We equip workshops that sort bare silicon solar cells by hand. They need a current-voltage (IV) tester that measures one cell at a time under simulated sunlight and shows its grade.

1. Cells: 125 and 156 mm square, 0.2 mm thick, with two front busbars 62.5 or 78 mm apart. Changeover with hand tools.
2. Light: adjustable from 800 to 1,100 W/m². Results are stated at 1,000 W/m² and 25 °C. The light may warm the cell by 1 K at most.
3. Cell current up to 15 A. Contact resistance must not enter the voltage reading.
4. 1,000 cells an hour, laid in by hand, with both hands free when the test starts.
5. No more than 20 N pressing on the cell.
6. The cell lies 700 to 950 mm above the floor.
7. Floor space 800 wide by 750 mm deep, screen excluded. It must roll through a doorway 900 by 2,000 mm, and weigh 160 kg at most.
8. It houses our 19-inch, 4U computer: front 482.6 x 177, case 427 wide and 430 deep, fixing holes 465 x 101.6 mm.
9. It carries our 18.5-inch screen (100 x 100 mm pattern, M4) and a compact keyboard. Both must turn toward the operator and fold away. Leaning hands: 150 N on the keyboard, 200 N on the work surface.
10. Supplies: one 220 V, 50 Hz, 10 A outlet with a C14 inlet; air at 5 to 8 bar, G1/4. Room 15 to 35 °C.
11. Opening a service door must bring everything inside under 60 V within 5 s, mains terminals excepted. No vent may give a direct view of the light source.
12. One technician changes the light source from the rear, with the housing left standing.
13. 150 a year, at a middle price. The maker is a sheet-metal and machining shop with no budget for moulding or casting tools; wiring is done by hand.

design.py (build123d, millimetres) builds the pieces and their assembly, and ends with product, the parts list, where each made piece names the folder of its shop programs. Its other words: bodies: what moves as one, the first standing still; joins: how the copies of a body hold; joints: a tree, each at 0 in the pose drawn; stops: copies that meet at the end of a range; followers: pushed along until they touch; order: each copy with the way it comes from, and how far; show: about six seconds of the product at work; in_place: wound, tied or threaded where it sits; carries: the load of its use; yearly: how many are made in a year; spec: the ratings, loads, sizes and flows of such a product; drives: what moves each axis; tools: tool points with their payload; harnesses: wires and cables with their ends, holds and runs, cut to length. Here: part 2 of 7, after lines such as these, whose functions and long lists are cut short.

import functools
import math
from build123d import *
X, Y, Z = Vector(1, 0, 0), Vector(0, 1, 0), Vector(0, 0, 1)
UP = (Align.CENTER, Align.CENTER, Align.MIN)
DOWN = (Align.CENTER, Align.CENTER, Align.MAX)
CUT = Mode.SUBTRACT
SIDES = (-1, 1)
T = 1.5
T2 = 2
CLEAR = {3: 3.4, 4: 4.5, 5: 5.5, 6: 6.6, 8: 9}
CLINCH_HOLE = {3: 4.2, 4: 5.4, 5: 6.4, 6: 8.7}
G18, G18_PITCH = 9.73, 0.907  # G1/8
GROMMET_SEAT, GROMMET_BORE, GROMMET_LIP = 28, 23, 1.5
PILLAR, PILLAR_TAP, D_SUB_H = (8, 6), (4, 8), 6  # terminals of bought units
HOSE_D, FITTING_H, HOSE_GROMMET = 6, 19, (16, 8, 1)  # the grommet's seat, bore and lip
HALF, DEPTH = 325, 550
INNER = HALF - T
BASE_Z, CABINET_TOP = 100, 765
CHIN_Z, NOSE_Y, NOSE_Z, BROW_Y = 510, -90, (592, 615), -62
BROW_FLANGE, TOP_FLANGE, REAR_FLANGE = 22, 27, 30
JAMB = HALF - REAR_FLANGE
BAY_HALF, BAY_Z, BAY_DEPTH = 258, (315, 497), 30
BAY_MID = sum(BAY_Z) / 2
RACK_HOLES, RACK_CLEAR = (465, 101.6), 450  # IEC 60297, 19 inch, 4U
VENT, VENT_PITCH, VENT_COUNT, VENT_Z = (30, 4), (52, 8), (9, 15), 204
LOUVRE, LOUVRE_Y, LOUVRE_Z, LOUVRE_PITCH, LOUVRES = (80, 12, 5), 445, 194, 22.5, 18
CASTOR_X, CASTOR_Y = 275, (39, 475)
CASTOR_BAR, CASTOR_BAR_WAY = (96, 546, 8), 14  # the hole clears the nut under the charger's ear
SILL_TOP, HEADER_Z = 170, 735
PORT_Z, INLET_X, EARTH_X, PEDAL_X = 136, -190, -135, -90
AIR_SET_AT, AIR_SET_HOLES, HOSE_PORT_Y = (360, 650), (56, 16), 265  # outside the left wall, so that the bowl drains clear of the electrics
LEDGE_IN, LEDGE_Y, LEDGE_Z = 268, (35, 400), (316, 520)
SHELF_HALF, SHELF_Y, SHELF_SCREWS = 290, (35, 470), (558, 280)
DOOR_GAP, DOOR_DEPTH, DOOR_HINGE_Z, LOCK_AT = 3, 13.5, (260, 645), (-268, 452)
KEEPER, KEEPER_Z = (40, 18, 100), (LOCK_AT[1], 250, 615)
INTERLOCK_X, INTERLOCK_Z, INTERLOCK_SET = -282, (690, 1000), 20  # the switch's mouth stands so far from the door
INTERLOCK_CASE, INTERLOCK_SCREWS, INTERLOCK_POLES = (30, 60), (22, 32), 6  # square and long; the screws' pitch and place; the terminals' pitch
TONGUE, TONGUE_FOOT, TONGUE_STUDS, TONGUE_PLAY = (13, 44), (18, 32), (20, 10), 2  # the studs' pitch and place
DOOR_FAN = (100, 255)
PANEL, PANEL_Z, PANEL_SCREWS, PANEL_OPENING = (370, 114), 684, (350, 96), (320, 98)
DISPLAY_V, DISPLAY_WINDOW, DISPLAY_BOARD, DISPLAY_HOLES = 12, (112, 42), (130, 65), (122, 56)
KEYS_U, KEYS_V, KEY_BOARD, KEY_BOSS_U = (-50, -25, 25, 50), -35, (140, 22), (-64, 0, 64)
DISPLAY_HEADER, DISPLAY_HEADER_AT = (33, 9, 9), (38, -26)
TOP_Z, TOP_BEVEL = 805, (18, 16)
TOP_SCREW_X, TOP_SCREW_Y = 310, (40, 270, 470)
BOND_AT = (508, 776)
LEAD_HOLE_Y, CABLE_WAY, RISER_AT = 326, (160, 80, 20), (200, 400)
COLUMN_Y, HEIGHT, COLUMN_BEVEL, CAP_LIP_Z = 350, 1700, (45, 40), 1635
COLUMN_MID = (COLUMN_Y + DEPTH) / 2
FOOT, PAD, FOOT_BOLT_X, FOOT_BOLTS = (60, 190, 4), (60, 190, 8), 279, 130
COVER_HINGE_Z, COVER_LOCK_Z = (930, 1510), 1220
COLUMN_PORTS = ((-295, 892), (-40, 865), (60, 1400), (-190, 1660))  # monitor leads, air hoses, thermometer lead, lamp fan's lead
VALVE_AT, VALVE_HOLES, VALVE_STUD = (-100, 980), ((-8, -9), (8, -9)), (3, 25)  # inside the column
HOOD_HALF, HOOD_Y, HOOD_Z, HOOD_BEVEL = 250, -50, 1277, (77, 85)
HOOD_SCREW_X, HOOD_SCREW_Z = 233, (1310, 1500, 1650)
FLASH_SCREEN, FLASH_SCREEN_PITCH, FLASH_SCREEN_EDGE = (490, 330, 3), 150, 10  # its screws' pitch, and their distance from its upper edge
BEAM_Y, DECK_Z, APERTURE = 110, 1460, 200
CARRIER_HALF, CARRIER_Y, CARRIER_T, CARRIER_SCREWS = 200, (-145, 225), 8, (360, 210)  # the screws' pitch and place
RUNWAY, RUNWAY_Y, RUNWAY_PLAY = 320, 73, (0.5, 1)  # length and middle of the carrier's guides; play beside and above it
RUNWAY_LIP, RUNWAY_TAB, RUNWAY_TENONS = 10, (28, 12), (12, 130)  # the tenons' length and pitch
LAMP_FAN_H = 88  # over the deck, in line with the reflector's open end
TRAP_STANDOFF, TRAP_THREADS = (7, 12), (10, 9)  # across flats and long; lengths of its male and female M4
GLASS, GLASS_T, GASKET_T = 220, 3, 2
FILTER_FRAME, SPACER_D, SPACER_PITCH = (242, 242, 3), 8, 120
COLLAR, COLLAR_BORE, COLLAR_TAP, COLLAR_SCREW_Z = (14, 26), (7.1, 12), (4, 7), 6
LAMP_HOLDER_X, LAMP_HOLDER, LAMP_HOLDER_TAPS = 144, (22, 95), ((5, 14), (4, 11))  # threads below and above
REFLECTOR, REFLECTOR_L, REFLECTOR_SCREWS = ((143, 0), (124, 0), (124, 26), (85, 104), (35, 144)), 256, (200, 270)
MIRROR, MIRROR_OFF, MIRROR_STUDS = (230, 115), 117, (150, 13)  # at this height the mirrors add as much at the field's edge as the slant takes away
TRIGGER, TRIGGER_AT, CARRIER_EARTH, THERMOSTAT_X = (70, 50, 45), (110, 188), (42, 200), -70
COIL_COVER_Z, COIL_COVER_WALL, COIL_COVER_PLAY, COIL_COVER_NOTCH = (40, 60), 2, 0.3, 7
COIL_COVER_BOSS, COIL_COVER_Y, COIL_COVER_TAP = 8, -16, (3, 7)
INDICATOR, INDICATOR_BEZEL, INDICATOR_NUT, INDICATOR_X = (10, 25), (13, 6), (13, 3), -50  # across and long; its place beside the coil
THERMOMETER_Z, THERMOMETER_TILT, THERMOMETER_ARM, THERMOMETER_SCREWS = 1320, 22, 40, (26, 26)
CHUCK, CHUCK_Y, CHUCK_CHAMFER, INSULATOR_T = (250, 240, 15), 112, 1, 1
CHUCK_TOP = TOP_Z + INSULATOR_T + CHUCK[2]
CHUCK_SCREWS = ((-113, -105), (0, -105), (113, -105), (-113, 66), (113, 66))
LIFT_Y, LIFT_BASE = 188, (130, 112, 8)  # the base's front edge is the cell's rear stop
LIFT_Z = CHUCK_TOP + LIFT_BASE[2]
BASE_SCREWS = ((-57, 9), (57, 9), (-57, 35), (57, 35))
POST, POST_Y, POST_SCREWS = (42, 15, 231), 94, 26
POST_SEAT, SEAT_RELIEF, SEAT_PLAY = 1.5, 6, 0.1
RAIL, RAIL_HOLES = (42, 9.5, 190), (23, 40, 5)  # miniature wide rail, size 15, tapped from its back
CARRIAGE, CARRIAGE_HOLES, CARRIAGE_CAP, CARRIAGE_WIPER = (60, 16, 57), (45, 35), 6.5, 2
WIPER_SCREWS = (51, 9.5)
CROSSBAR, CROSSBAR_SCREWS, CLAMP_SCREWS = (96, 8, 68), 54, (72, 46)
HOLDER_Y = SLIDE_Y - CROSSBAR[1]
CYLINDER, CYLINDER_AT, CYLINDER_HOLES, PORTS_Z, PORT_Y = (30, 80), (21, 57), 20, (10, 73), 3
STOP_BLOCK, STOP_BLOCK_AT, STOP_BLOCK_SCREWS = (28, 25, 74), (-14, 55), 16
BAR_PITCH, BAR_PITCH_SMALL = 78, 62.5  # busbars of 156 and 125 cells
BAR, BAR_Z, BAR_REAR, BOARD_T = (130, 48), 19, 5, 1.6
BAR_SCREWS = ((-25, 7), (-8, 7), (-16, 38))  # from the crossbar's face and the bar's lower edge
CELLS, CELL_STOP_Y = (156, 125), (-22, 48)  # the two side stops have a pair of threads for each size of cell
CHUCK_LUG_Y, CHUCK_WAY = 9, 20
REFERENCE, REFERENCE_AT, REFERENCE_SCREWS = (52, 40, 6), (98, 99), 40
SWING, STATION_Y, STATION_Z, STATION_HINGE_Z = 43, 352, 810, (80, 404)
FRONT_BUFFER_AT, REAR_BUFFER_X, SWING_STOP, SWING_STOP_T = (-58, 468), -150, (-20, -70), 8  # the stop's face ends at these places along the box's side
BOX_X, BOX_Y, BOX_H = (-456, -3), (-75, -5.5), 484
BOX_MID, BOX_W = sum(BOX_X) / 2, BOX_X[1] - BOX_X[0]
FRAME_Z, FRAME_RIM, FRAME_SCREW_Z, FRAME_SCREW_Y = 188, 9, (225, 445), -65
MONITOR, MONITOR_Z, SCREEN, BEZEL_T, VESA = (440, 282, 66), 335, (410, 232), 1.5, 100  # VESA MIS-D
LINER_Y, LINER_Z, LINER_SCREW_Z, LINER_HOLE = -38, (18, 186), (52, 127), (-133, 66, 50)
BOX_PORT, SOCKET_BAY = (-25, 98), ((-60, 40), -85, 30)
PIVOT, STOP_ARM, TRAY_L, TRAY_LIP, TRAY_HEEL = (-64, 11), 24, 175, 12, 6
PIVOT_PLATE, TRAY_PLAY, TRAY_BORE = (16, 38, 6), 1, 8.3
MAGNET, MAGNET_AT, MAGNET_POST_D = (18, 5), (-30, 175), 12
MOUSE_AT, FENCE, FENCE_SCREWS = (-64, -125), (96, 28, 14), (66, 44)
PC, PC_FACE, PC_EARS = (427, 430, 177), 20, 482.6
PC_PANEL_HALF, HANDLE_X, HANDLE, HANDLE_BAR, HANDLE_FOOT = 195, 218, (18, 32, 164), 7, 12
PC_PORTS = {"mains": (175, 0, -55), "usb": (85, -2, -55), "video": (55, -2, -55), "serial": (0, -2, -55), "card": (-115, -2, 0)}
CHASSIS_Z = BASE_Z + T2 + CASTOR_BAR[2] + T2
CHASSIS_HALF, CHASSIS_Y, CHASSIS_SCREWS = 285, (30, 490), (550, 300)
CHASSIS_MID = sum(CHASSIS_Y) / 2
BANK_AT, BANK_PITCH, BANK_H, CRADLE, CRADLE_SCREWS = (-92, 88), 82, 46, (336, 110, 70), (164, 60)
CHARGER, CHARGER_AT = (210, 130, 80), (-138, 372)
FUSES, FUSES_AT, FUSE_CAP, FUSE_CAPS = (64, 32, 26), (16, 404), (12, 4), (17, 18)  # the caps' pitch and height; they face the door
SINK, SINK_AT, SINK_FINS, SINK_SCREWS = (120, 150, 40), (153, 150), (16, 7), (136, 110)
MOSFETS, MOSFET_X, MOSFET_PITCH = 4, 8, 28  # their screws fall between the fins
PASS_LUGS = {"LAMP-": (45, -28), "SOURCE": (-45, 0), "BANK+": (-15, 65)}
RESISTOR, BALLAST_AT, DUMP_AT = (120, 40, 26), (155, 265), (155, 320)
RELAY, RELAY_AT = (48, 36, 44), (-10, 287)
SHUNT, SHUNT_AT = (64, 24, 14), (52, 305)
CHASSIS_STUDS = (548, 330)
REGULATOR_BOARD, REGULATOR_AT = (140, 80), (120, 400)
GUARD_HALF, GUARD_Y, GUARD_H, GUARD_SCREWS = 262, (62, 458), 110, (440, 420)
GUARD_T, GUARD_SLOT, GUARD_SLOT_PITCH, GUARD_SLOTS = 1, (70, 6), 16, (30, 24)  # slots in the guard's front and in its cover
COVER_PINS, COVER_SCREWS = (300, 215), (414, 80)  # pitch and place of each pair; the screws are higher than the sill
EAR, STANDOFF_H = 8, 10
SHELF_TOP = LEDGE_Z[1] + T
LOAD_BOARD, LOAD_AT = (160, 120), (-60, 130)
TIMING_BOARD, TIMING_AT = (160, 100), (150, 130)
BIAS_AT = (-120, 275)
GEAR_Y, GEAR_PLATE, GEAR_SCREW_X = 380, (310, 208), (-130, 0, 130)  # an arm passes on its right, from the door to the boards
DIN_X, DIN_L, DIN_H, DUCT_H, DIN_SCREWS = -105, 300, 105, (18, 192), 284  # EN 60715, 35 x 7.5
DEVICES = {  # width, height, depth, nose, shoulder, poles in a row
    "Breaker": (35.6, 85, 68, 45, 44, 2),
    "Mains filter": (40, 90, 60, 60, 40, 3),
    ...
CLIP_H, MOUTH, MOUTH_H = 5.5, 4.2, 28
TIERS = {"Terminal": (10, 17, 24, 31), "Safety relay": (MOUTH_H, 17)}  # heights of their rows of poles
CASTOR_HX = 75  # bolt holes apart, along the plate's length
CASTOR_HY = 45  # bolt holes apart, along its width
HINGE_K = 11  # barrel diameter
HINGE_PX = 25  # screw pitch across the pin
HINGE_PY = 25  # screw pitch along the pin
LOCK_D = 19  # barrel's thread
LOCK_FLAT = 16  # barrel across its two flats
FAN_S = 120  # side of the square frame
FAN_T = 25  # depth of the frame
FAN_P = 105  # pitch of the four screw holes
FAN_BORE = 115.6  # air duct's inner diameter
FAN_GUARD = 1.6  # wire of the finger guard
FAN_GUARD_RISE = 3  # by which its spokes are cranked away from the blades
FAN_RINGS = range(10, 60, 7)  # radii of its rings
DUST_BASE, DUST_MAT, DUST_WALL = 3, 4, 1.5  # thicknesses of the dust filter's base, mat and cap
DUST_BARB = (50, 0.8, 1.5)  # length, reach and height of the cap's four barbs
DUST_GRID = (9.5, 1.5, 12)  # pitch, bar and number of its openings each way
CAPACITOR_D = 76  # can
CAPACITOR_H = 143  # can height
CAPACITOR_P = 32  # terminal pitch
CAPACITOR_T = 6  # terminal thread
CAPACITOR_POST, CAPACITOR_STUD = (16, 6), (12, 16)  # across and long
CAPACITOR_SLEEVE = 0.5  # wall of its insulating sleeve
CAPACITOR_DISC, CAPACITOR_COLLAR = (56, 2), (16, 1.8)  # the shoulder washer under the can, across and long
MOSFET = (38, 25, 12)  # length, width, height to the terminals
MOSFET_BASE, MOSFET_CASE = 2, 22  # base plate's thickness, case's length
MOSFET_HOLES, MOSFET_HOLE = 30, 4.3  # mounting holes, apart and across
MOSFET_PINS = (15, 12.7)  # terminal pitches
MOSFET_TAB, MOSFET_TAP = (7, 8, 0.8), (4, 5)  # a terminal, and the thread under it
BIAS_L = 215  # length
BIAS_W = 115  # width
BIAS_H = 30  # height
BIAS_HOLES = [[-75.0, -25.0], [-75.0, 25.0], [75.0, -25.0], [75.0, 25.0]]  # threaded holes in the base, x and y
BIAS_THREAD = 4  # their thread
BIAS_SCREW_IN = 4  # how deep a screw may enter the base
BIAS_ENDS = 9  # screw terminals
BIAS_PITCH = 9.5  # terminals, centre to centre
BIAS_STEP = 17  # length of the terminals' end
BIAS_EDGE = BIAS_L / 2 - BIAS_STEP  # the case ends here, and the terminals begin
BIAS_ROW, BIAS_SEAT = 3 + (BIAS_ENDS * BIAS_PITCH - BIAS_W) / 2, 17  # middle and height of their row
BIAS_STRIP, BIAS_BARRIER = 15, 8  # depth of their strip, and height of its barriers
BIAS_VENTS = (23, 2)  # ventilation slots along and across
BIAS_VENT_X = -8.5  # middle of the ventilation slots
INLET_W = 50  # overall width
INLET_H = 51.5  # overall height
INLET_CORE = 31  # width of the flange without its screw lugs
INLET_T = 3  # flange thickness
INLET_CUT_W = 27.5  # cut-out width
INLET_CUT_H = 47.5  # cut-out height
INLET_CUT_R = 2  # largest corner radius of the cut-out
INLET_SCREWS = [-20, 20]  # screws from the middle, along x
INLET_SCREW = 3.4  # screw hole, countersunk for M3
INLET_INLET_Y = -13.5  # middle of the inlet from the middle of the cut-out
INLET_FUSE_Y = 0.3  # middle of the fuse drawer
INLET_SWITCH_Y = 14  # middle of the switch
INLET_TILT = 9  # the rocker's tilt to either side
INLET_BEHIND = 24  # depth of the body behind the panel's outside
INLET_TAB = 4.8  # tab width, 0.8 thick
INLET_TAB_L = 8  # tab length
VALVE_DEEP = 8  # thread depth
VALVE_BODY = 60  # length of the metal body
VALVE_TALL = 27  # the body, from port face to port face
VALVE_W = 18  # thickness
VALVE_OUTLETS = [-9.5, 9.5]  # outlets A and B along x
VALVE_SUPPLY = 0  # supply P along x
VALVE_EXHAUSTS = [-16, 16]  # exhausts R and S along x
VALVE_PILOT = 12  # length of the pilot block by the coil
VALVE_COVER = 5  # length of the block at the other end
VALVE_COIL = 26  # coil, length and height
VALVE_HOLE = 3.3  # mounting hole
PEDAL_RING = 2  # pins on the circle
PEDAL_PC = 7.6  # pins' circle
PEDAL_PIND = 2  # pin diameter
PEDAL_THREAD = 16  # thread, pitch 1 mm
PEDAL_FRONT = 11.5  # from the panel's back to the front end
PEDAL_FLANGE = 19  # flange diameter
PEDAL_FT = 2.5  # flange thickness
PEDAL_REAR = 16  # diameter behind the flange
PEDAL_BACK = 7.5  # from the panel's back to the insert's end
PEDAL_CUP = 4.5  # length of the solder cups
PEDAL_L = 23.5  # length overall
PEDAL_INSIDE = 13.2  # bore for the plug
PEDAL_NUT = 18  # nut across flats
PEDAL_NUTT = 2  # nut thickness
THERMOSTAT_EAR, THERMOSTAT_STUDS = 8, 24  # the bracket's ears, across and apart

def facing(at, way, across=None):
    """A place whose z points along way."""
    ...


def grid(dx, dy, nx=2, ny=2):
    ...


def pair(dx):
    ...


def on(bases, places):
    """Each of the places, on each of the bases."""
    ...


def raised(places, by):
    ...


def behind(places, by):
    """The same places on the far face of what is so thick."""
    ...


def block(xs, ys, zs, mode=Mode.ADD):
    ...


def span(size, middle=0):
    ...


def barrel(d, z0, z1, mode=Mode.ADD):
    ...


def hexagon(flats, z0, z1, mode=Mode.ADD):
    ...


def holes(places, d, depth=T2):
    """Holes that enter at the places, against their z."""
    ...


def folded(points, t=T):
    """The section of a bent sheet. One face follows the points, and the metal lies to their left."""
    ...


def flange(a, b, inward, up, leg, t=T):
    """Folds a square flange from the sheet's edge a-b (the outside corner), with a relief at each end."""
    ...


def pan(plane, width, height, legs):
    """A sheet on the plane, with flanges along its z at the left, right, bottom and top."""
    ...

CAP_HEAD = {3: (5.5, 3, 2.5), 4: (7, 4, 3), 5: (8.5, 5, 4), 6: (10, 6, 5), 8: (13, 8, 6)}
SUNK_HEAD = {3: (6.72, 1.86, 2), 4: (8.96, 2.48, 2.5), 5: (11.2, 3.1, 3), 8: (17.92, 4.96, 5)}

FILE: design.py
def make_fan_guard():
    wire, reach = FAN_GUARD, FAN_P / math.sqrt(2) - 3
    crank = [(reach - 10, FAN_GUARD_RISE), (reach - 4, 0), (reach, 0)]
    spoke = folded([(-r, z) for r, z in crank[::-1]] + crank, wire)
    with BuildPart() as guard:
        for side in SIDES:
            extrude(Plane.XZ.rotated((0, 0, 45 * side)) * spoke, wire / 2, both=True)
        with Locations(*grid(FAN_P, FAN_P)):
            barrel(CLEAR[4] + 2 * wire, 0, wire)
        holes(raised(grid(FAN_P, FAN_P), wire), CLEAR[4])
        with BuildSketch(Plane.XZ):
            with Locations(*[(radius, FAN_GUARD_RISE + 1.25 * wire) for radius in FAN_RINGS]):
                Rectangle(wire, wire)
        revolve(axis=Axis.Z)
    return guard.part


def dust_barbs(play=0, mode=Mode.ADD):
    length, reach, height = DUST_BARB
    with PolarLocations(FAN_S / 2, 4):
        Box(2 * reach, length + play, height, align=UP, mode=mode)


def make_dust_filter_base():
    with BuildPart() as base:
        with BuildSketch():
            RectangleRounded(FAN_S, FAN_S, 5)
            Circle(FAN_BORE / 2, mode=CUT)
            with PolarLocations(0, 2, 45, 180):
                Rectangle(FAN_S, 2)
        extrude(amount=DUST_BASE)
        with Locations(*raised(grid(FAN_P, FAN_P), DUST_BASE)):
            CounterSinkHole(CLEAR[4] / 2, SUNK_HEAD[4][0] / 2, counter_sink_angle=90)
        dust_barbs(2, CUT)
    return base.part


def make_dust_filter_mat():
    with BuildPart() as mat:
        with BuildSketch(Plane.XY.offset(DUST_BASE)):
            RectangleRounded(FAN_S - 2, FAN_S - 2, 5)
        extrude(amount=DUST_MAT)
    return mat.part


def make_dust_filter_cap():
    pitch, bar, count = DUST_GRID
    inside, outside = FAN_S + 0.2, FAN_S + 2 * DUST_WALL
    with BuildPart() as cap:
        with BuildSketch():
            RectangleRounded(outside, outside, 5 + DUST_WALL)
            with GridLocations(pitch, pitch, count, count):
                Rectangle(pitch - bar, pitch - bar, mode=CUT)
        extrude(amount=DUST_BASE + DUST_MAT + DUST_WALL)
        with BuildSketch():
            RectangleRounded(inside, inside, 5)
        extrude(amount=DUST_BASE + DUST_MAT, mode=CUT)
        dust_barbs()
    return cap.part


def make_capacitor_can():
    with BuildPart() as can:
        barrel(CAPACITOR_D - 2 * CAPACITOR_SLEEVE, 0, CAPACITOR_H)
        fillet(can.edges().filter_by(GeomType.CIRCLE), 2)
        barrel(CAPACITOR_STUD[0], -CAPACITOR_STUD[1], 0)
    return can.part


def make_capacitor_terminals():
    with BuildPart() as terminals:
        with Locations(*CAPACITOR_POSTS):
            barrel(CAPACITOR_POST[0], -CAPACITOR_POST[1], 0)
        holes(CAPACITOR_POSTS, CAPACITOR_T, CAPACITOR_POST[1])
    return terminals.part


def make_capacitor_sleeve():
    with BuildPart() as sleeve:
        barrel(CAPACITOR_D, 2, CAPACITOR_H - 2)
        Hole(CAPACITOR_D / 2 - CAPACITOR_SLEEVE)
    return sleeve.part


def make_capacitor_insulator():
    with BuildPart() as washer:
        barrel(CAPACITOR_DISC[0], 0, CAPACITOR_DISC[1])
        barrel(CAPACITOR_COLLAR[0], -CAPACITOR_COLLAR[1], 0)
        Hole(CAPACITOR_STUD[0] / 2 + 0.1)
    return washer.part


def make_capacitor_nut():
    with BuildPart() as nut:
        barrel(25, 0, 3)
        hexagon(19, 0, 15)
        barrel(CAPACITOR_STUD[0], 0, 13, CUT)
    return nut.part


def make_transistor_plate():
    with BuildPart() as plate:
        Box(*MOSFET[:2], MOSFET_BASE, align=UP)
        fillet(plate.edges().filter_by(Axis.Z), 4)
        holes(raised(pair(MOSFET_HOLES), MOSFET_BASE), MOSFET_HOLE, MOSFET_BASE)
    return plate.part


def make_transistor_case():
    with BuildPart() as case:
        block(span(MOSFET_CASE), span(MOSFET[1]), (MOSFET_BASE, MOSFET[2] - MOSFET_TAB[2]))
        holes(raised(MOSFET_LUGS, -MOSFET_TAB[2]), *MOSFET_TAP)
    return case.part


def make_transistor_terminals():
    with BuildPart() as terminals:
        with Locations(*MOSFET_LUGS):
            Box(*MOSFET_TAB, align=DOWN)
        holes(MOSFET_LUGS, MOSFET_HOLE)
    return terminals.part


def bias_board_edge(mode=Mode.ADD):
    """The end of the supply's own board, which carries the barrier strip."""
    block((BIAS_EDGE - 10, BIAS_EDGE), span(BIAS_ENDS * BIAS_PITCH, BIAS_ROW), span(BOARD_T, 5), mode)
    block((BIAS_EDGE - 10, BIAS_EDGE - 3), span(BIAS_W - 6), span(BOARD_T, 5), mode)


def make_bias_supply():
    with BuildPart() as supply:
        block((-BIAS_L / 2, BIAS_EDGE), span(BIAS_W), (0, BIAS_H))
        Box(BIAS_L, BIAS_W, T, align=UP)
        bias_board_edge(CUT)
        with Locations(facing((BIAS_EDGE, BIAS_W / 2 - 5, BIAS_H / 2), X)):
            barrel(5, 0, 4)  # trims the output voltage
        with Locations((BIAS_VENT_X, 0, BIAS_H)), GridLocations(8, 48, *BIAS_VENTS):
            Box(3, 42, 2, mode=CUT)
        with Locations(*[(x, y, 0) for x, y in BIAS_HOLES]):
            Cylinder(BIAS_THREAD / 2, BIAS_SCREW_IN, align=UP, mode=CUT)
    return supply.part


def bias_cover_hooks(mode=Mode.ADD):
    """The cover is hooked into the end barriers."""
    with Locations((BIAS_EDGE + BIAS_STRIP / 2, BIAS_ROW, BIAS_SEAT + BIAS_BARRIER)), GridLocations(8, BIAS_ENDS * BIAS_PITCH + T, 2, 2):
        barrel(1.2, -3, 0, mode)
        block(span(4), span(1.2), (-5, -3), mode)


def bias_end_walls(low, high):
    with Locations((BIAS_EDGE + BIAS_STRIP / 2, BIAS_ROW)), GridLocations(0, BIAS_ENDS * BIAS_PITCH + T, 1, 2):
        block(span(BIAS_STRIP), span(2 * T), (low, high))


def make_bias_terminals():
    with BuildPart() as strip:
        block((BIAS_EDGE, BIAS_EDGE + BIAS_STRIP), span(BIAS_ENDS * BIAS_PITCH, BIAS_ROW), (T, BIAS_SEAT))
        bias_board_edge()
        bias_end_walls(T, BIAS_SEAT + BIAS_BARRIER)
        with Locations((BIAS_EDGE + BIAS_STRIP / 2, BIAS_ROW, BIAS_SEAT)), GridLocations(0, BIAS_PITCH, 1, BIAS_ENDS - 1):
            Box(BIAS_STRIP, T, BIAS_BARRIER, align=UP)
        with Locations((BIAS_EDGE + BIAS_STEP / 2, BIAS_ROW, BIAS_SEAT)), GridLocations(0, BIAS_PITCH, 1, BIAS_ENDS):
            barrel(6.6, 0, 2.5)  # terminal screws
            block(span(5.7), span(1), (1.7, 2.5), CUT)
        bias_cover_hooks(CUT)
    return strip.part


def make_bias_terminal_cover():
    across, top = span(BIAS_ENDS * BIAS_PITCH, BIAS_ROW), BIAS_H - 0.5
    with BuildPart() as cover:
        block((BIAS_EDGE, BIAS_L / 2), across, (top - 1.2, top))
        block((BIAS_L / 2 - 1.2, BIAS_L / 2), across, (top - 7, top))
        bias_end_walls(BIAS_SEAT + BIAS_BARRIER, top)
        bias_cover_hooks()
    return cover.part


def make_inlet_body():
    floor = INLET_T - 16.5  # the pins stand on it
    with BuildPart() as inlet:
        with BuildSketch():
            RectangleRounded(INLET_CORE, INLET_H, 2)
            for x in INLET_SCREWS:
                with Locations((x, 0)):
                    Circle(INLET_W / 2 - abs(x))
            make_hull()
        extrude(amount=INLET_T)
        with BuildSketch():
            RectangleRounded(INLET_CUT_W - 0.4, INLET_CUT_H - 0.4, INLET_CUT_R + 0.3)
        extrude(amount=-INLET_BEHIND)
        with BuildSketch(Plane.XY.offset(INLET_T)):
            with Locations((0, INLET_INLET_Y)):
                Polygon((-12.3, -8.3), (12.3, -8.3), (12.3, 3.3), (7.3, 8.3), (-7.3, 8.3), (-12.3, 3.3), align=None)
        extrude(amount=-16.5, mode=CUT)
        with Locations((-7, INLET_INLET_Y - 2, floor - 0.5), (7, INLET_INLET_Y - 2, floor - 0.5), (0, INLET_INLET_Y + 2, floor - 0.5)):
            Box(2, 4, 15.5, align=UP)
        with Locations((-7, INLET_INLET_Y - 2, -INLET_BEHIND), (7, INLET_INLET_Y - 2, -INLET_BEHIND), (0, INLET_INLET_Y + 2, -INLET_BEHIND), *[(x, INLET_SWITCH_Y + y, -INLET_BEHIND) for x in (-4, 4) for y in (-3.5, 3.5)]):
            Box(0.8, INLET_TAB, 2 * INLET_TAB_L)
        with Locations((0, INLET_SWITCH_Y, INLET_T)):
            Box(19.2, 13, 18, mode=CUT)  # the rocker's well
        for x in INLET_SCREWS:
            with Locations((x, 0, INLET_T)):
                CounterSinkHole(INLET_SCREW / 2, 3.2)
        with BuildSketch(Plane.XY.offset(INLET_T)), Locations((0, INLET_FUSE_Y)):
            Rectangle(24, 8)
            Rectangle(23, 7, mode=CUT)
            with Locations((0, -3)):
                Rectangle(7, 2)  # notch to pull the drawer out
        extrude(amount=-1.5, mode=CUT)
    return inlet.part


def make_inlet_rocker():
    with BuildPart() as rocker:
        with BuildSketch(Plane.XZ):
            Polygon((-8.8, 3.2), (0, 1.8), (8.8, 3.2), (8.2, -3), (-8.2, -3), align=None)
        extrude(amount=6.3, both=True)
    return rocker.part.moved(Location((0, INLET_SWITCH_Y, INLET_T - 1), (0, -INLET_TILT, 0)))


def valve_ports(spots, side):
    return [facing((x, side * VALVE_TALL / 2, VALVE_W / 2), Y * side) for x in spots]


def make_valve_body():
    with BuildPart() as body:
        Box(VALVE_BODY, VALVE_TALL, VALVE_W, align=UP)
        fillet(body.edges().filter_by(Axis.X), 1)
        holes([Pos(*at, VALVE_W) for at in VALVE_HOLES], VALVE_HOLE, VALVE_W)
        holes(VALVE_PORTS + EXHAUST_PORTS, G18, VALVE_DEEP)
    return body.part


def make_valve_ends():
    with BuildPart() as ends:
        for side, long in ((1, VALVE_PILOT), (-1, VALVE_COVER)):
            with Locations((side * (VALVE_BODY + long) / 2, 0, VALVE_W / 2)):
                Box(long, VALVE_TALL - 1, VALVE_W - 0.6)
        fillet(ends.edges().filter_by(Axis.X), 1)
        with Locations(*valve_ports([(VALVE_BODY + VALVE_PILOT) / 2], 1)):  # the button that switches the valve by hand
            barrel(6.4, -2.5, 0, CUT)
            barrel(5, -2.5, 1.5)
    return ends.part


def make_valve_coil():
    x, top = VALVE_BODY / 2 + VALVE_PILOT, VALVE_TALL / 2 - 1
    far, middle = x + VALVE_COIL, VALVE_W / 2
    with BuildPart() as coil:
        block((x + 0.2, far), (top - VALVE_COIL, top), span(VALVE_W - 0.4, middle))
        block((x + 1, far), (top, top + VALVE_COIL), span(VALVE_W - 2, middle))  # the plug
        chamfer(coil.edges().filter_by(Axis.Y), 0.8)
        with Locations(VALVE_GLAND):
            barrel(13, -12, 0)
            barrel(7, -12.5, 0, CUT)
        with Locations(facing((far, top - VALVE_COIL / 2, middle), X)):  # the nut that holds the coil
            barrel(12, 0, 4)
        holes([facing((x + VALVE_COIL / 2, top + VALVE_COIL, middle), Y)], 5, 1.5)  # the plug's screw, sunk
    return coil.part


def make_pedal_shell():
    with BuildPart() as shell:
        with BuildSketch(Plane.XY.offset(-PEDAL_BACK)):
            Circle(PEDAL_REAR / 2)
        extrude(amount=PEDAL_BACK)
        with BuildSketch(Plane.XY.offset(-PEDAL_FT)):
            Circle(PEDAL_FLANGE / 2)
        extrude(amount=PEDAL_FT)
        with BuildSketch():
            Circle(PEDAL_THREAD / 2)
        extrude(amount=PEDAL_FRONT)
        chamfer(shell.faces().sort_by(Axis.Z)[-1].edges(), 0.4)
        Cylinder(PEDAL_INSIDE / 2, 3 * PEDAL_L, mode=CUT)
        with Locations((0, PEDAL_INSIDE / 2, 0)):  # the slot for the plug's key
            Box(2.2, 1.2, PEDAL_FRONT + 1, align=UP, mode=CUT)
    return shell.part


def make_pedal_insert():
    with BuildPart() as insert:
        with Locations((0, 0, -PEDAL_BACK)):
            Cylinder(PEDAL_INSIDE / 2 + 0.02, PEDAL_BACK + 1, align=UP)
        with PolarLocations(PEDAL_PC / 2, PEDAL_RING, start_angle=90 + 180 / PEDAL_RING):
            Cylinder(PEDAL_PIND / 2 - 0.01, 3 * PEDAL_L, mode=CUT)
    return insert.part


def make_pedal_pins():
    with BuildPart() as pins:
        with BuildSketch(Plane.XY.offset(-PEDAL_BACK - PEDAL_CUP)) as ends:
            with PolarLocations(PEDAL_PC / 2, PEDAL_RING, start_angle=90 + 180 / PEDAL_RING):
                Circle(PEDAL_PIND / 2)
        extrude(amount=PEDAL_L - 2)
        chamfer(pins.faces().group_by(Axis.Z)[-1].edges(), 0.2 * PEDAL_PIND)
        with BuildSketch(Plane.XY.offset(-PEDAL_BACK - PEDAL_CUP)):  # hollow ends for the solder
            with PolarLocations(PEDAL_PC / 2, PEDAL_RING, start_angle=90 + 180 / PEDAL_RING):
                Circle(0.32 * PEDAL_PIND)
        extrude(amount=PEDAL_CUP - 0.5, mode=CUT)
    return pins.part


def make_pedal_nut():
    with BuildPart() as nut:
        with BuildSketch(Plane.XY.offset(2)):
            RegularPolygon(PEDAL_NUT / 2, 6, major_radius=False)
            Circle(PEDAL_THREAD / 2 + 0.04, mode=CUT)
        extrude(amount=PEDAL_NUTT)
    return nut.part


# Where the modules stand
SLOPE = Vector(0, BROW_Y - NOSE_Y, CABINET_TOP - NOSE_Z[1]).normalized()
CONSOLE = facing(Vector(0, NOSE_Y, NOSE_Z[1]) + SLOPE * ((PANEL_Z - NOSE_Z[1]) / SLOPE.Z), X.cross(SLOPE))
PANEL_FACE = CONSOLE * Pos(0, 0, T2)
COMPUTER = Pos(0, 0, BAY_MID)
CHASSIS = Pos(0, 0, CHASSIS_Z)
BANK = CHASSIS * Pos(*BANK_AT)
SHELF = Pos(0, 0, SHELF_TOP)
GEAR = SHELF * Pos(0, GEAR_Y, 0)
DECK = Pos(0, BEAM_Y, DECK_Z)
CARRIER = DECK * Pos(0, 0, CARRIER_T)
CHUCK_FACE = Pos(0, CHUCK_Y, CHUCK_TOP)
LIFT = Pos(0, LIFT_Y, LIFT_Z)
BARS = [LIFT * Pos(side * BAR_PITCH / 2, HOLDER_Y, BAR_Z) for side in SIDES]
SWING_AXIS = Pos(-HALF - HINGE_K / 2, STATION_Y, STATION_Z)
STATION = SWING_AXIS * Rot(0, 0, SWING)
THERMOMETER_FOOT = Pos(0, COLUMN_Y, THERMOMETER_Z)
AIR_SET = facing((-HALF, *AIR_SET_AT), -X, -Y)
VALVE = facing((VALVE_AT[0], COLUMN_Y + T, VALVE_AT[1]), Y, Z)

# Fixing places that two pieces share. Each lies in the joint face, with z toward the screw's head.
CASTORS = [Pos(side * CASTOR_X, y, BASE_Z) for side in SIDES for y in CASTOR_Y]
CASTOR_FIX = behind(on(CASTORS, grid(CASTOR_HX, CASTOR_HY)), 0)
CASTOR_BAR_FIX = on([Pos(0, y - DEPTH / 2) for y in CASTOR_Y], grid(CASTOR_HX, CASTOR_HY))
CASTOR_BAR_TAPS = on(Pos(0, CHASSIS_MID - DEPTH / 2), grid(0, CHASSIS_SCREWS[1], 1))
CHASSIS_FIX = on(Pos(0, CHASSIS_MID, -T2), grid(*CHASSIS_SCREWS))
SHELF_FIX = on(Pos(0, sum(LEDGE_Y) / 2, -T), grid(*SHELF_SCREWS))
RACK_FIX = on(facing((0, BAY_DEPTH, 0), -Y), grid(*RACK_HOLES))
HANDLES = on([Rot(0, 180, 0), Location()], [Pos(HANDLE_X, BAY_DEPTH - T2)])
HANDLE_FIX = on(facing((0, 0, 0), Y), grid(0, HANDLE[2] - HANDLE_FOOT, 1))
PANEL_FIX = grid(*PANEL_SCREWS)
DISPLAY_FIX = grid(*DISPLAY_HOLES)
KEY_FIX = [Pos(u, 0) for u in KEY_BOSS_U]
INLET = facing((INLET_X, DEPTH, PORT_Z), Y, Z)
INLET_FIX = on(INLET, pair(40))
EARTH, PEDAL_PORT = (facing((x, DEPTH, PORT_Z), Y) for x in (EARTH_X, PEDAL_X))
FIXED_LEAF, MOVING_LEAF = (on(Pos(side * HINGE_PX / 2, 0), grid(0, HINGE_PY, 1)) for side in SIDES)
DOOR_HINGES, COVER_HINGES = ([facing((JAMB - DOOR_GAP / 2, DEPTH, z), Y, -X) for z in heights] for heights in (DOOR_HINGE_Z, COVER_HINGE_Z))
COLUMN_LEAVES = [facing((-HALF, STATION_Y, STATION_Z + z), -X, -Y) for z in STATION_HINGE_Z]
BOX_LEAVES = [facing((0, BOX_Y[1], z), Y, -X) for z in STATION_HINGE_Z]
LOCKS = [facing((LOCK_AT[0], DEPTH, z), Y, -X) for z in (LOCK_AT[1], COVER_LOCK_Z)]
FANS = [facing((DOOR_FAN[0], DEPTH - T, DOOR_FAN[1]), -Y), facing((T - HOOD_HALF, BEAM_Y, DECK_Z + LAMP_FAN_H), X)]
TRAP_LEVELS = [FAN_T + k * (TRAP_STANDOFF[1] + T) for k in range(3)]  # the faces of fan, baffle and trap, from the hood's wall
INTERLOCKS = [Pos(INTERLOCK_X, DEPTH - T - INTERLOCK_SET, z) for z in INTERLOCK_Z]
INTERLOCK_FIX = on(facing((-INTERLOCK_CASE[0] / 2, -INTERLOCK_SCREWS[1], 0), X), grid(0, INTERLOCK_SCREWS[0], 1))
TONGUE_FIX = on(facing((TONGUE_STUDS[1], INTERLOCK_SET, 0), -Y), grid(0, TONGUE_STUDS[0], 1))
TOP_FIX = [facing((side * TOP_SCREW_X, y, CABINET_TOP), -Z) for side in SIDES for y in TOP_SCREW_Y]
BOND_FIX = [facing((side * HALF, *BOND_AT), X * side) for side in SIDES]
FOOT_FIX = on(Pos(0, COLUMN_MID, TOP_Z), grid(2 * FOOT_BOLT_X, FOOT_BOLTS))
COLUMN_GROMMETS = [facing((x, COLUMN_Y, z), -Y) for x, z in COLUMN_PORTS]
LEAD_GROMMET = Pos(0, LEAD_HOLE_Y, TOP_Z)
RISER_GROMMETS = on(Pos(0, RISER_AT[1], TOP_Z), pair(2 * RISER_AT[0]))
HOOD_FIX = [facing((side * HOOD_SCREW_X, COLUMN_Y, z), Y) for side in SIDES for z in HOOD_SCREW_Z]
FLASH_SCREEN_SEAT = facing((0, HOOD_Y, HOOD_Z + 13), -Y)
FLASH_SCREEN_FIX = grid(FLASH_SCREEN_PITCH, 0, 4, 1)
CARRIER_FIX = on(Pos(0, CARRIER_SCREWS[1]), pair(CARRIER_SCREWS[0]))
CARRIER_STOPS = on(Pos(0, RUNWAY_Y - RUNWAY / 2 + RUNWAY_TAB[1] + CAP_HEAD[5][0] / 2), pair(CARRIER_SCREWS[0]))
RUNWAYS = [Pos(0, RUNWAY_Y) * Rot(0, 0, turn) * Pos(CARRIER_HALF + RUNWAY_PLAY[0], 0) for turn in (0, 180)]
RUNWAY_FIX = on(Pos(T / 2, 0), grid(0, RUNWAY_TENONS[1], 1, 3))
FILTER_FIX = on([Rot(0, 0, turn) * Pos(0, (GLASS + SPACER_D) / 2 + 0.2) for turn in range(0, 360, 90)], pair(SPACER_PITCH))
MIRRORS = [Rot(0, 0, turn) * Pos(0, MIRROR_OFF, -T) for turn in range(0, 360, 90)]
MIRROR_FIX = behind(on(Pos(0, MIRROR_STUDS[1]), pair(MIRROR_STUDS[0])), 0)
LAMP_HOLDERS = [Rot(0, 0, turn) * Pos(LAMP_HOLDER_X, 0) for turn in (0, 180)]
LAMP_HOLDER_FIX = behind(LAMP_HOLDERS, CARRIER_T)
REFLECTOR_SLOPE = [Vector(0, *at) for at in REFLECTOR[2:4]]
THERMOSTAT_SEAT = facing((REFLECTOR_SLOPE[0] + REFLECTOR_SLOPE[1]) / 2, (REFLECTOR_SLOPE[1] - REFLECTOR_SLOPE[0]).cross(X)) * Pos(THERMOSTAT_X, 0, 1)
THERMOSTAT_FIX = on(pair(THERMOSTAT_STUDS), [Rot(0, 0, 90)])
THERMOMETER_FIX = on(facing((0, 0, THERMOMETER_SCREWS[1]), Y), pair(THERMOMETER_SCREWS[0]))
THERMOMETER_SEAT = Rot(-THERMOMETER_TILT, 0, 0) * Pos(0, -THERMOMETER_ARM, 0)
CHUCK_FIX = [Pos(*at) for at in CHUCK_SCREWS]
CELL_STOP_FIX = [Pos(-(cell + CAP_HEAD[3][0]) / 2, y) for cell in CELLS for y in CELL_STOP_Y]
CHUCK_LUGS = behind(on(Pos(0, CHUCK_LUG_Y), pair(BAR_PITCH)), CHUCK[2])
FORCE_FIX, SENSE_FIX = CHUCK_LUGS[:1], CHUCK_LUGS[1:]  # the back probe stands between two of the front probes, which press the cell onto it
REFERENCE_FIX = on(Pos(*REFERENCE_AT), pair(REFERENCE_SCREWS))
BASE_FIX = [Pos(*at) for at in BASE_SCREWS]
BASE_TAPS = on(Pos(0, LIFT_Y - CHUCK_Y), BASE_FIX)
POST_FIX = behind(on(Pos(0, POST[1] / 2), pair(POST_SCREWS)), POST_SEAT)
SEAT_CORNERS = on(Pos(0, POST_Y + 2), pair(POST[0] + SEAT_PLAY - 4))
CYLINDER_FIX = behind([Pos(side * CYLINDER_HOLES / 2, -side * CYLINDER_HOLES / 2) for side in SIDES], 0)
CYLINDER_PORTS = [facing((CYLINDER[0] / 2, PORT_Y, z), X) for z in PORTS_Z]
THROTTLE_MOUTH = facing((21, 0, 11), X)
STOP_FIX = behind(pair(STOP_BLOCK_SCREWS), 0)
BASE_SINKS = {5: raised(on(Pos(0, POST_Y), POST_FIX), LIFT_BASE[2] - POST_SEAT), 4: raised(on(Pos(*CYLINDER_AT), CYLINDER_FIX) + on(Pos(*STOP_BLOCK_AT), STOP_FIX), LIFT_BASE[2])}
BAR_FIX = [facing((-BOARD_T / 2, *at), X) for at in BAR_SCREWS]
COLLAR_FIX = [facing((COLLAR[0] / 2, 0, COLLAR_SCREW_Z), X)]
RAIL_SEAT = facing((0, 0, POST[2] - RAIL[2] / 2), -Y)
RAIL_FIX = behind(grid(*RAIL_HOLES[:2], 2, RAIL_HOLES[2]), 0)
POST_BORES = raised(on(RAIL_SEAT, RAIL_FIX), POST[1])
WIPER_FIX = on(facing((0, 0, WIPER_SCREWS[1]), Y), pair(WIPER_SCREWS[0]))
CARRIAGE_ENDS = [Rot(0, 0, turn) * Pos(0, CARRIAGE[2] / 2) for turn in (0, 180)]
FRONT = facing((0, 0, 0), -Y)
SLIDE_FIX, CROSSBAR_FIX, CLAMP_FIX = (on(FRONT, places) for places in (grid(*CARRIAGE_HOLES), grid(0, CROSSBAR_SCREWS, 1), grid(*CLAMP_SCREWS)))
VESA_FIX = on(facing((BOX_MID, BOX_Y[1] - T, MONITOR_Z), Y), grid(VESA, VESA))
BOX_GROMMET = facing((BOX_X[1], *BOX_PORT), X)
BUFFERS = [facing((BOX_X[1], *FRONT_BUFFER_AT), X), facing((REAR_BUFFER_X, BOX_Y[1], BOX_H / 2), Y)]
MAGNET_SEAT = facing((MAGNET_AT[0], LINER_Y, MAGNET_AT[1]), -Y)
MAGNET_POST = LINER_Y - BOX_Y[0] - T - MAGNET[1]
FENCES = [Pos(*MOUSE_AT, T) * Rot(0, 0, turn) for turn in (0, 180)]
FENCE_FIX = on(Pos(0, FENCE_SCREWS[1]), pair(FENCE_SCREWS[0]))
CAPACITORS = [facing(((k - 1.5) * BANK_PITCH, T2, BANK_H), Y, Z) for k in range(4)]
CRADLE_FIX = on(Pos(0, CRADLE[1] / 2), grid(*CRADLE_SCREWS))
GUARD_FIX = on(Pos(0, CHASSIS_MID), grid(*GUARD_SCREWS))
COVER_FIX = on(facing((0, GUARD_Y[1] + GUARD_T, COVER_SCREWS[1]), Y), pair(COVER_SCREWS[0]))
COVER_PIN_FIX = on(Pos(0, COVER_PINS[1], GUARD_H + GUARD_T), pair(COVER_PINS[0]))
GEAR_FIX = [Pos(DIN_X + x, -16) for x in GEAR_SCREW_X]
DIN_SEAT, *DUCT_SEATS = (facing((DIN_X, 0, z), Y, -X) for z in (DIN_H, *DUCT_H))
DIN_FIX = on([DIN_SEAT, *DUCT_SEATS], pair(DIN_SCREWS))
VALVE_FIX = on(VALVE, [Pos(*at) for at in VALVE_HOLES])
AIR_SET_EARS = on(Pos(0, AIR_SET_HOLES[1]), pair(AIR_SET_HOLES[0]))
AIR_SET_FIX = on(AIR_SET, AIR_SET_EARS)
AIR_SET_PORTS = [facing((side * 20, 0, 24), X * side) for side in SIDES]
AIR_PORT, AIR_OUTLET = on(AIR_SET, AIR_SET_PORTS)
HOSE_PORT = facing((-HALF, HOSE_PORT_Y, AIR_SET_AT[1]), -X)
BIAS_FIX = behind(on(Pos(*BIAS_AT), [Pos(*at) for at in BIAS_HOLES]), 0)
VALVE_PORTS, EXHAUST_PORTS = valve_ports(VALVE_OUTLETS, 1) + valve_ports([VALVE_SUPPLY], -1), valve_ports(VALVE_EXHAUSTS, -1)
VALVE_GLAND = facing((VALVE_BODY / 2 + VALVE_PILOT + VALVE_COIL + 8, VALVE_TALL / 2 + 14, VALVE_W / 2), X)
CAPACITOR_POSTS = raised(pair(CAPACITOR_P), CAPACITOR_H + CAPACITOR_POST[1])
MOSFET_SEATS = on(Pos(MOSFET_X, 0), grid(0, MOSFET_PITCH, 1, MOSFETS))
MOSFET_FIX = on(MOSFET_SEATS, pair(MOSFET_HOLES))
MOSFET_LUGS = raised(grid(*MOSFET_PINS), MOSFET[2])  # source, source, drain, gate
PASS_FIX, PASS_LUG_FIX = on(MOSFET_SEATS, grid(*MOSFET_PINS)), [Pos(*at) for at in PASS_LUGS.values()]

SHUNT_SEAT, FUSE_SEAT = (Pos(*at) * Rot(0, 0, 90) for at in (SHUNT_AT, FUSES_AT))
CHARGER_INLET, CHARGER_CONTROL = facing((-CHARGER[0] / 2, 30, 45), -X, -Y), facing((CHARGER[0] / 2, 38, 38), X)
CHASSIS_STUD_FIX = on(Pos(0, CHASSIS_STUDS[1]), pair(CHASSIS_STUDS[0]))
PC_SOCKETS = {name: Pos(0, PC_FACE + PC[1]) * facing(at, Y, Z if name == "card" else -X) for name, at in PC_PORTS.items()}
MONITOR_INLET, MONITOR_VIDEO = (facing((x, SOCKET_BAY[1], SOCKET_BAY[2] / 2), -Y) for x in (-35, 15))
DISPLAY_SOCKET = behind([Pos(*DISPLAY_HEADER_AT)], BOARD_T + DISPLAY_HEADER[2])[0]
INTERLOCK_BACK = facing((0, -INTERLOCK_CASE[1], 0), -Y, Z)
PILOT_TABS = [facing((0, y, -32), -Z) for y in (-3.5, 3.5)]  # its light, its contact


def box_sides(spots):
    return [facing((x, *spot), X * side) for x, side in zip(BOX_X, SIDES) for spot in spots]


def ears(size):
    return pair(size[0] + 2 * EAR)


def pillars(size, count):
    return raised(grid(size[0] / count, 0, count, 1), size[2] + PILLAR[1])


def mouths(device, side):
    """Where wires enter a device on the rail, from below or from above."""
    width, height, *_, poles = DEVICES[device]
    spots = [(((poles - 1) / 2 - k) * width / poles, tier) for tier in TIERS.get(device, [MOUTH_H]) for k in range(poles)]
    return [facing((x, side * height / 2, z), Y * side) for x, z in spots]


def board_holes(size):
    return grid((size[0] - 10) / 2, size[1] - 10, 3)


FRAME_FIX = box_sides([(FRAME_SCREW_Y, z) for z in FRAME_SCREW_Z])
LINER_FIX = box_sides([(LINER_Y + 12, z) for z in LINER_SCREW_Z])
TRAY_FIX = box_sides([PIVOT, (PIVOT[0], PIVOT[1] + STOP_ARM)])
PIVOT_SEATS = behind(box_sides([(PIVOT[0], PIVOT[1] + STOP_ARM / 2)]), T + PIVOT_PLATE[2])
PIVOT_TAPS = grid(0, STOP_ARM, 1)
UNIT_FIX = [place for at, size in ((CHARGER_AT, CHARGER), (BALLAST_AT, RESISTOR), (DUMP_AT, RESISTOR), (RELAY_AT, RELAY)) for place in on(Pos(*at), ears(size))]
UNIT_FIX += on(SHUNT_SEAT, ears(SHUNT)) + on(FUSE_SEAT, ears(FUSES))
SINK_FIX = on(Pos(*SINK_AT), grid(*SINK_SCREWS))
CHASSIS_NUTS = on(Pos(*BANK_AT), CRADLE_FIX) + UNIT_FIX + SINK_FIX + GUARD_FIX
REGULATOR_FIX = on(Pos(*REGULATOR_AT), board_holes(REGULATOR_BOARD))
BOARD_FIX = on(Pos(*LOAD_AT), board_holes(LOAD_BOARD)) + on(Pos(*TIMING_AT), board_holes(TIMING_BOARD))
TRIGGER_FIX = on(Pos(*TRIGGER_AT), ears(TRIGGER))
COIL_COVER_FIX = on(Pos(0, COIL_COVER_Y, TRIGGER[2]), pair(TRIGGER[0] / 3))
INDICATOR_SEAT = facing((INDICATOR_X, TRIGGER[1] / 2 + COIL_COVER_PLAY + COIL_COVER_WALL, sum(COIL_COVER_Z) / 2), Y)
CARRIER_TAPS = FILTER_FIX + grid(*REFLECTOR_SCREWS) + TRIGGER_FIX + [Pos(*CARRIER_EARTH)]
BUSBAR_FIX = grid(BANK_PITCH, 0, 4, 1)
BUSBAR_LUGS = grid(BANK_PITCH, 0, 3, 1) + [Pos(1.5 * BANK_PITCH + 24, 0)]
FRONT_LINE = [(BROW_Y, CABINET_TOP), (NOSE_Y, NOSE_Z[1]), (NOSE_Y, NOSE_Z[0]), (0, CHIN_Z), (0, BASE_Z)]
TOP_LINE = [(DEPTH, CABINET_TOP), (DEPTH, TOP_Z), (NOSE_Y + TOP_BEVEL[0], TOP_Z), (NOSE_Y, TOP_Z - TOP_BEVEL[1]), (NOSE_Y, CABINET_TOP)]
CAP_LINE = [(DEPTH, HEIGHT - COLUMN_BEVEL[1]), (DEPTH - COLUMN_BEVEL[0], HEIGHT)]
HOOD_LINE = [(COLUMN_Y, HEIGHT), (HOOD_Y + HOOD_BEVEL[0], HEIGHT), (HOOD_Y, HEIGHT - HOOD_BEVEL[1]), (HOOD_Y, HOOD_Z)]


# Cabinet

def make_cabinet_floor():
    with BuildPart() as floor:
        block(span(2 * INNER), (T, DEPTH - T), (BASE_Z, BASE_Z + T2))
        chamfer(floor.edges().filter_by(Axis.Z), 2)
        holes(CASTOR_FIX, CLEAR[8])
    return floor.part


def make_castor_bar():
    with BuildPart() as bar:
        Box(*CASTOR_BAR, align=DOWN)
        with Locations(*CASTOR_BAR_FIX):
            CounterSinkHole(CLEAR[8] / 2, SUNK_HEAD[8][0] / 2, counter_sink_angle=90)
        holes(CASTOR_BAR_TAPS, 5, CASTOR_BAR[2])
        holes([Pos(CASTOR_X, -DEPTH / 2) * UNIT_FIX[0]], CASTOR_BAR_WAY, CASTOR_BAR[2])
    return bar.part


def make_cabinet_front():
    with BuildPart() as front:
        extrude(Plane.YZ * folded([(BROW_Y + BROW_FLANGE, CABINET_TOP), *FRONT_LINE]), INNER, both=True)
        block(span(2 * BAY_HALF), (0, T), BAY_Z, CUT)
        with BuildSketch(Plane.XZ):
            with Locations((0, VENT_Z)), GridLocations(*VENT_PITCH, *VENT_COUNT):
                SlotOverall(*VENT)
        extrude(amount=-T, mode=CUT)
        with BuildSketch(Plane(CONSOLE)):
            RectangleRounded(*PANEL_OPENING, 4)
        extrude(amount=T2, both=True, mode=CUT)
        holes(on(CONSOLE, PANEL_FIX), CLINCH_HOLE[4])
    return front.part


@functools.cache
def make_right_side():
    length, width, rise = LOUVRE
    louvres = [(LOUVRE_Y, LOUVRE_Z + k * LOUVRE_PITCH) for k in range(LOUVRES)]
    with BuildPart() as side:
        with BuildSketch(Plane.YZ.offset(INNER)):
            Polygon(*FRONT_LINE, (DEPTH, BASE_Z), (DEPTH, CABINET_TOP), align=None)
        extrude(amount=T)
        flange((HALF, DEPTH, BASE_Z), (HALF, DEPTH, CABINET_TOP - 2.5 * T), -Y, -X, REAR_FLANGE)
        flange((HALF, BROW_Y + BROW_FLANGE + 1, CABINET_TOP), (HALF, DEPTH - 4, CABINET_TOP), -Z, -X, TOP_FLANGE)
        for x, mode in ((HALF, Mode.ADD), (INNER, CUT)):  # louvres, open downward
            with Locations(*[Pos(x, *at) * Rot(0, 0, -90) for at in louvres]):
                Wedge(length, rise, width, rise, 0, length - rise, 0, align=(Align.CENTER, Align.MIN, Align.MIN), mode=mode)
        holes(raised(TOP_FIX, T), CLEAR[6])
        holes(on(DOOR_HINGES, FIXED_LEAF), CLINCH_HOLE[4])  # for the door's hinges; on the left side they are spare
    return side.part


def mirrored(piece):
    with BuildPart() as other:
        mirror(piece, about=Plane.YZ)
    return other.part


def make_left_side():  # louvres as on the right
    with BuildPart() as side:
        mirror(make_right_side(), about=Plane.YZ)
        holes(AIR_SET_FIX, CLINCH_HOLE[4])
        holes([HOSE_PORT], HOSE_GROMMET[0])
    return side.part


def make_rear_sill():
    with BuildPart() as sill:
        extrude(Plane.YZ * folded([(DEPTH, BASE_Z), (DEPTH, SILL_TOP), (DEPTH - 15, SILL_TOP)]), JAMB, both=True)
        with BuildSketch(Plane(INLET)):  # IEC 60320 C14 inlet with switch and fuse
            RectangleRounded(INLET_CUT_W, INLET_CUT_H, 1)
        extrude(amount=-T, mode=CUT)
        holes(INLET_FIX, CLINCH_HOLE[3])
        holes([EARTH], 5)
        holes([PEDAL_PORT], 16.2)
    return sill.part


def make_rear_header():
    with BuildPart() as header:
        extrude(Plane.YZ * folded([(DEPTH, HEADER_Z), (DEPTH, CABINET_TOP), (DEPTH - 20, CABINET_TOP)]), JAMB, both=True)
    return header.part


def make_ledge():
    reach, middle = INNER - LEDGE_IN, sum(LEDGE_Y) / 2
    with BuildPart() as ledge:
        extrude(Plane.XZ * folded([(0, -20), (0, 0), (-reach, 0)], T2), LEDGE_Y[1] - middle, both=True)
        holes(on(Pos(SHELF_SCREWS[0] / 2 - INNER, 0), grid(0, SHELF_SCREWS[1], 1)), CLINCH_HOLE[4])
    return ledge.part


def make_rack_rail():
    with BuildPart() as rail:
        extrude(folded([(RACK_CLEAR / 2 - BAY_HALF, BAY_DEPTH), (0, BAY_DEPTH), (0, T)], T2), BAY_Z[1] - BAY_MID, both=True)
        holes(on(Pos(-BAY_HALF, 0), RACK_FIX), CLINCH_HOLE[6])
    return rail.part


def make_bay_sill():
    with BuildPart() as sill:
        extrude(Plane.YZ * folded([(BAY_DEPTH + T2, -11), (BAY_DEPTH + T2, 0), (T, 0)]), BAY_HALF + T2, both=True)
    return sill.part


def make_door_keeper():  # the door shuts on all three, and the cam goes behind the middle one
    reach, leg, height = KEEPER
    with BuildPart() as keeper:
        extrude(folded([(reach, 0), (0, 0), (0, -leg)], T2), height / 2, both=True)
    return keeper.part


def make_switch_bracket():
    seat, wall, screws = -INTERLOCK_CASE[0] / 2, T2 - INNER - INTERLOCK_X, -INTERLOCK_SCREWS[1]
    with BuildPart() as bracket:
        extrude(folded([(seat, screws - 12), (seat, screws + 20), (wall, screws + 20), (wall, screws + 38)], T2), INTERLOCK_SCREWS[0] / 2 + 8, both=True)
        holes(INTERLOCK_FIX, CLINCH_HOLE[4])
    return bracket.part


def grille(place):
    with BuildSketch(Plane(place)) as slots:
        for y in range(-48, 49, 8):
            with Locations((0, y)):
                SlotOverall(2 * round(math.sqrt((FAN_BORE / 2 - 2) ** 2 - y * y)), 5)
    extrude(slots.sketch, -T, mode=CUT)


def fan_grille(place):
    grille(place)
    holes(on(place, grid(FAN_P, FAN_P)), CLEAR[4])


def door_leaf(low, high, hinges, lock, interlock):
    """A pan that fills the rear opening between these heights, with the holes for its hinges, lock and tongue."""
    pan(Plane(facing((0, DEPTH, (low + high) / 2), -Y)), 2 * (JAMB - DOOR_GAP), high - low - 2 * DOOR_GAP, [DOOR_DEPTH] * 4)
    holes(on(hinges, MOVING_LEAF), CLINCH_HOLE[4])
    holes(on(interlock, TONGUE_FIX), 4)
    with BuildSketch(Plane(lock)) as hole:
        Circle(LOCK_D / 2 + 0.1)
        Rectangle(2 * LOCK_D, LOCK_FLAT + 0.2, mode=Mode.INTERSECT)
    extrude(hole.sketch, -T, mode=CUT)


def make_rear_door():
    with BuildPart() as door:
        door_leaf(SILL_TOP, HEADER_Z, DOOR_HINGES, LOCKS[0], INTERLOCKS[0])
        fan_grille(FANS[0])
    return door.part


def shelf_blank():
    front, rear = SHELF_Y
    extrude(Plane.YZ * folded([(rear, -15), (rear, 0), (front, 0), (front, -15)]), LEDGE_IN - 3, both=True)
    block(span(2 * SHELF_HALF), (front + 4, rear - 4), (-T, 0))
    holes(raised(SHELF_FIX, T), CLEAR[4])


def make_computer_shelf():
    with BuildPart() as shelf:
        shelf_blank()
    return shelf.part


def make_control_shelf():
    with BuildPart() as shelf:
        shelf_blank()
        holes(BOARD_FIX, CLINCH_HOLE[3])
        holes(on(Pos(0, GEAR_Y), GEAR_FIX), CLINCH_HOLE[4])
        holes(raised(BIAS_FIX, T), CLEAR[4])
    return shelf.part


def make_gear_plate():
    with BuildPart() as plate:
        extrude(Plane.YZ.offset(DIN_X) * folded([(-28, 0), (0, 0), (0, GEAR_PLATE[1]), (-14, GEAR_PLATE[1])], T2), GEAR_PLATE[0] / 2, both=True)
        holes(raised(GEAR_FIX, T2), CLEAR[4])
        holes(DIN_FIX, CLINCH_HOLE[4])
    return plate.part


def make_grommet(seat=GROMMET_SEAT, bore=GROMMET_BORE, lip=GROMMET_LIP):
    with BuildPart() as grommet:
        for start in (0, -T - GROMMET_LIP):
            barrel(seat + 2 * lip, start, start + GROMMET_LIP)
        fillet(grommet.edges().filter_by(GeomType.CIRCLE), 0.6)
        barrel(seat, -T, 0)
        Hole(bore / 2)
    return grommet.part
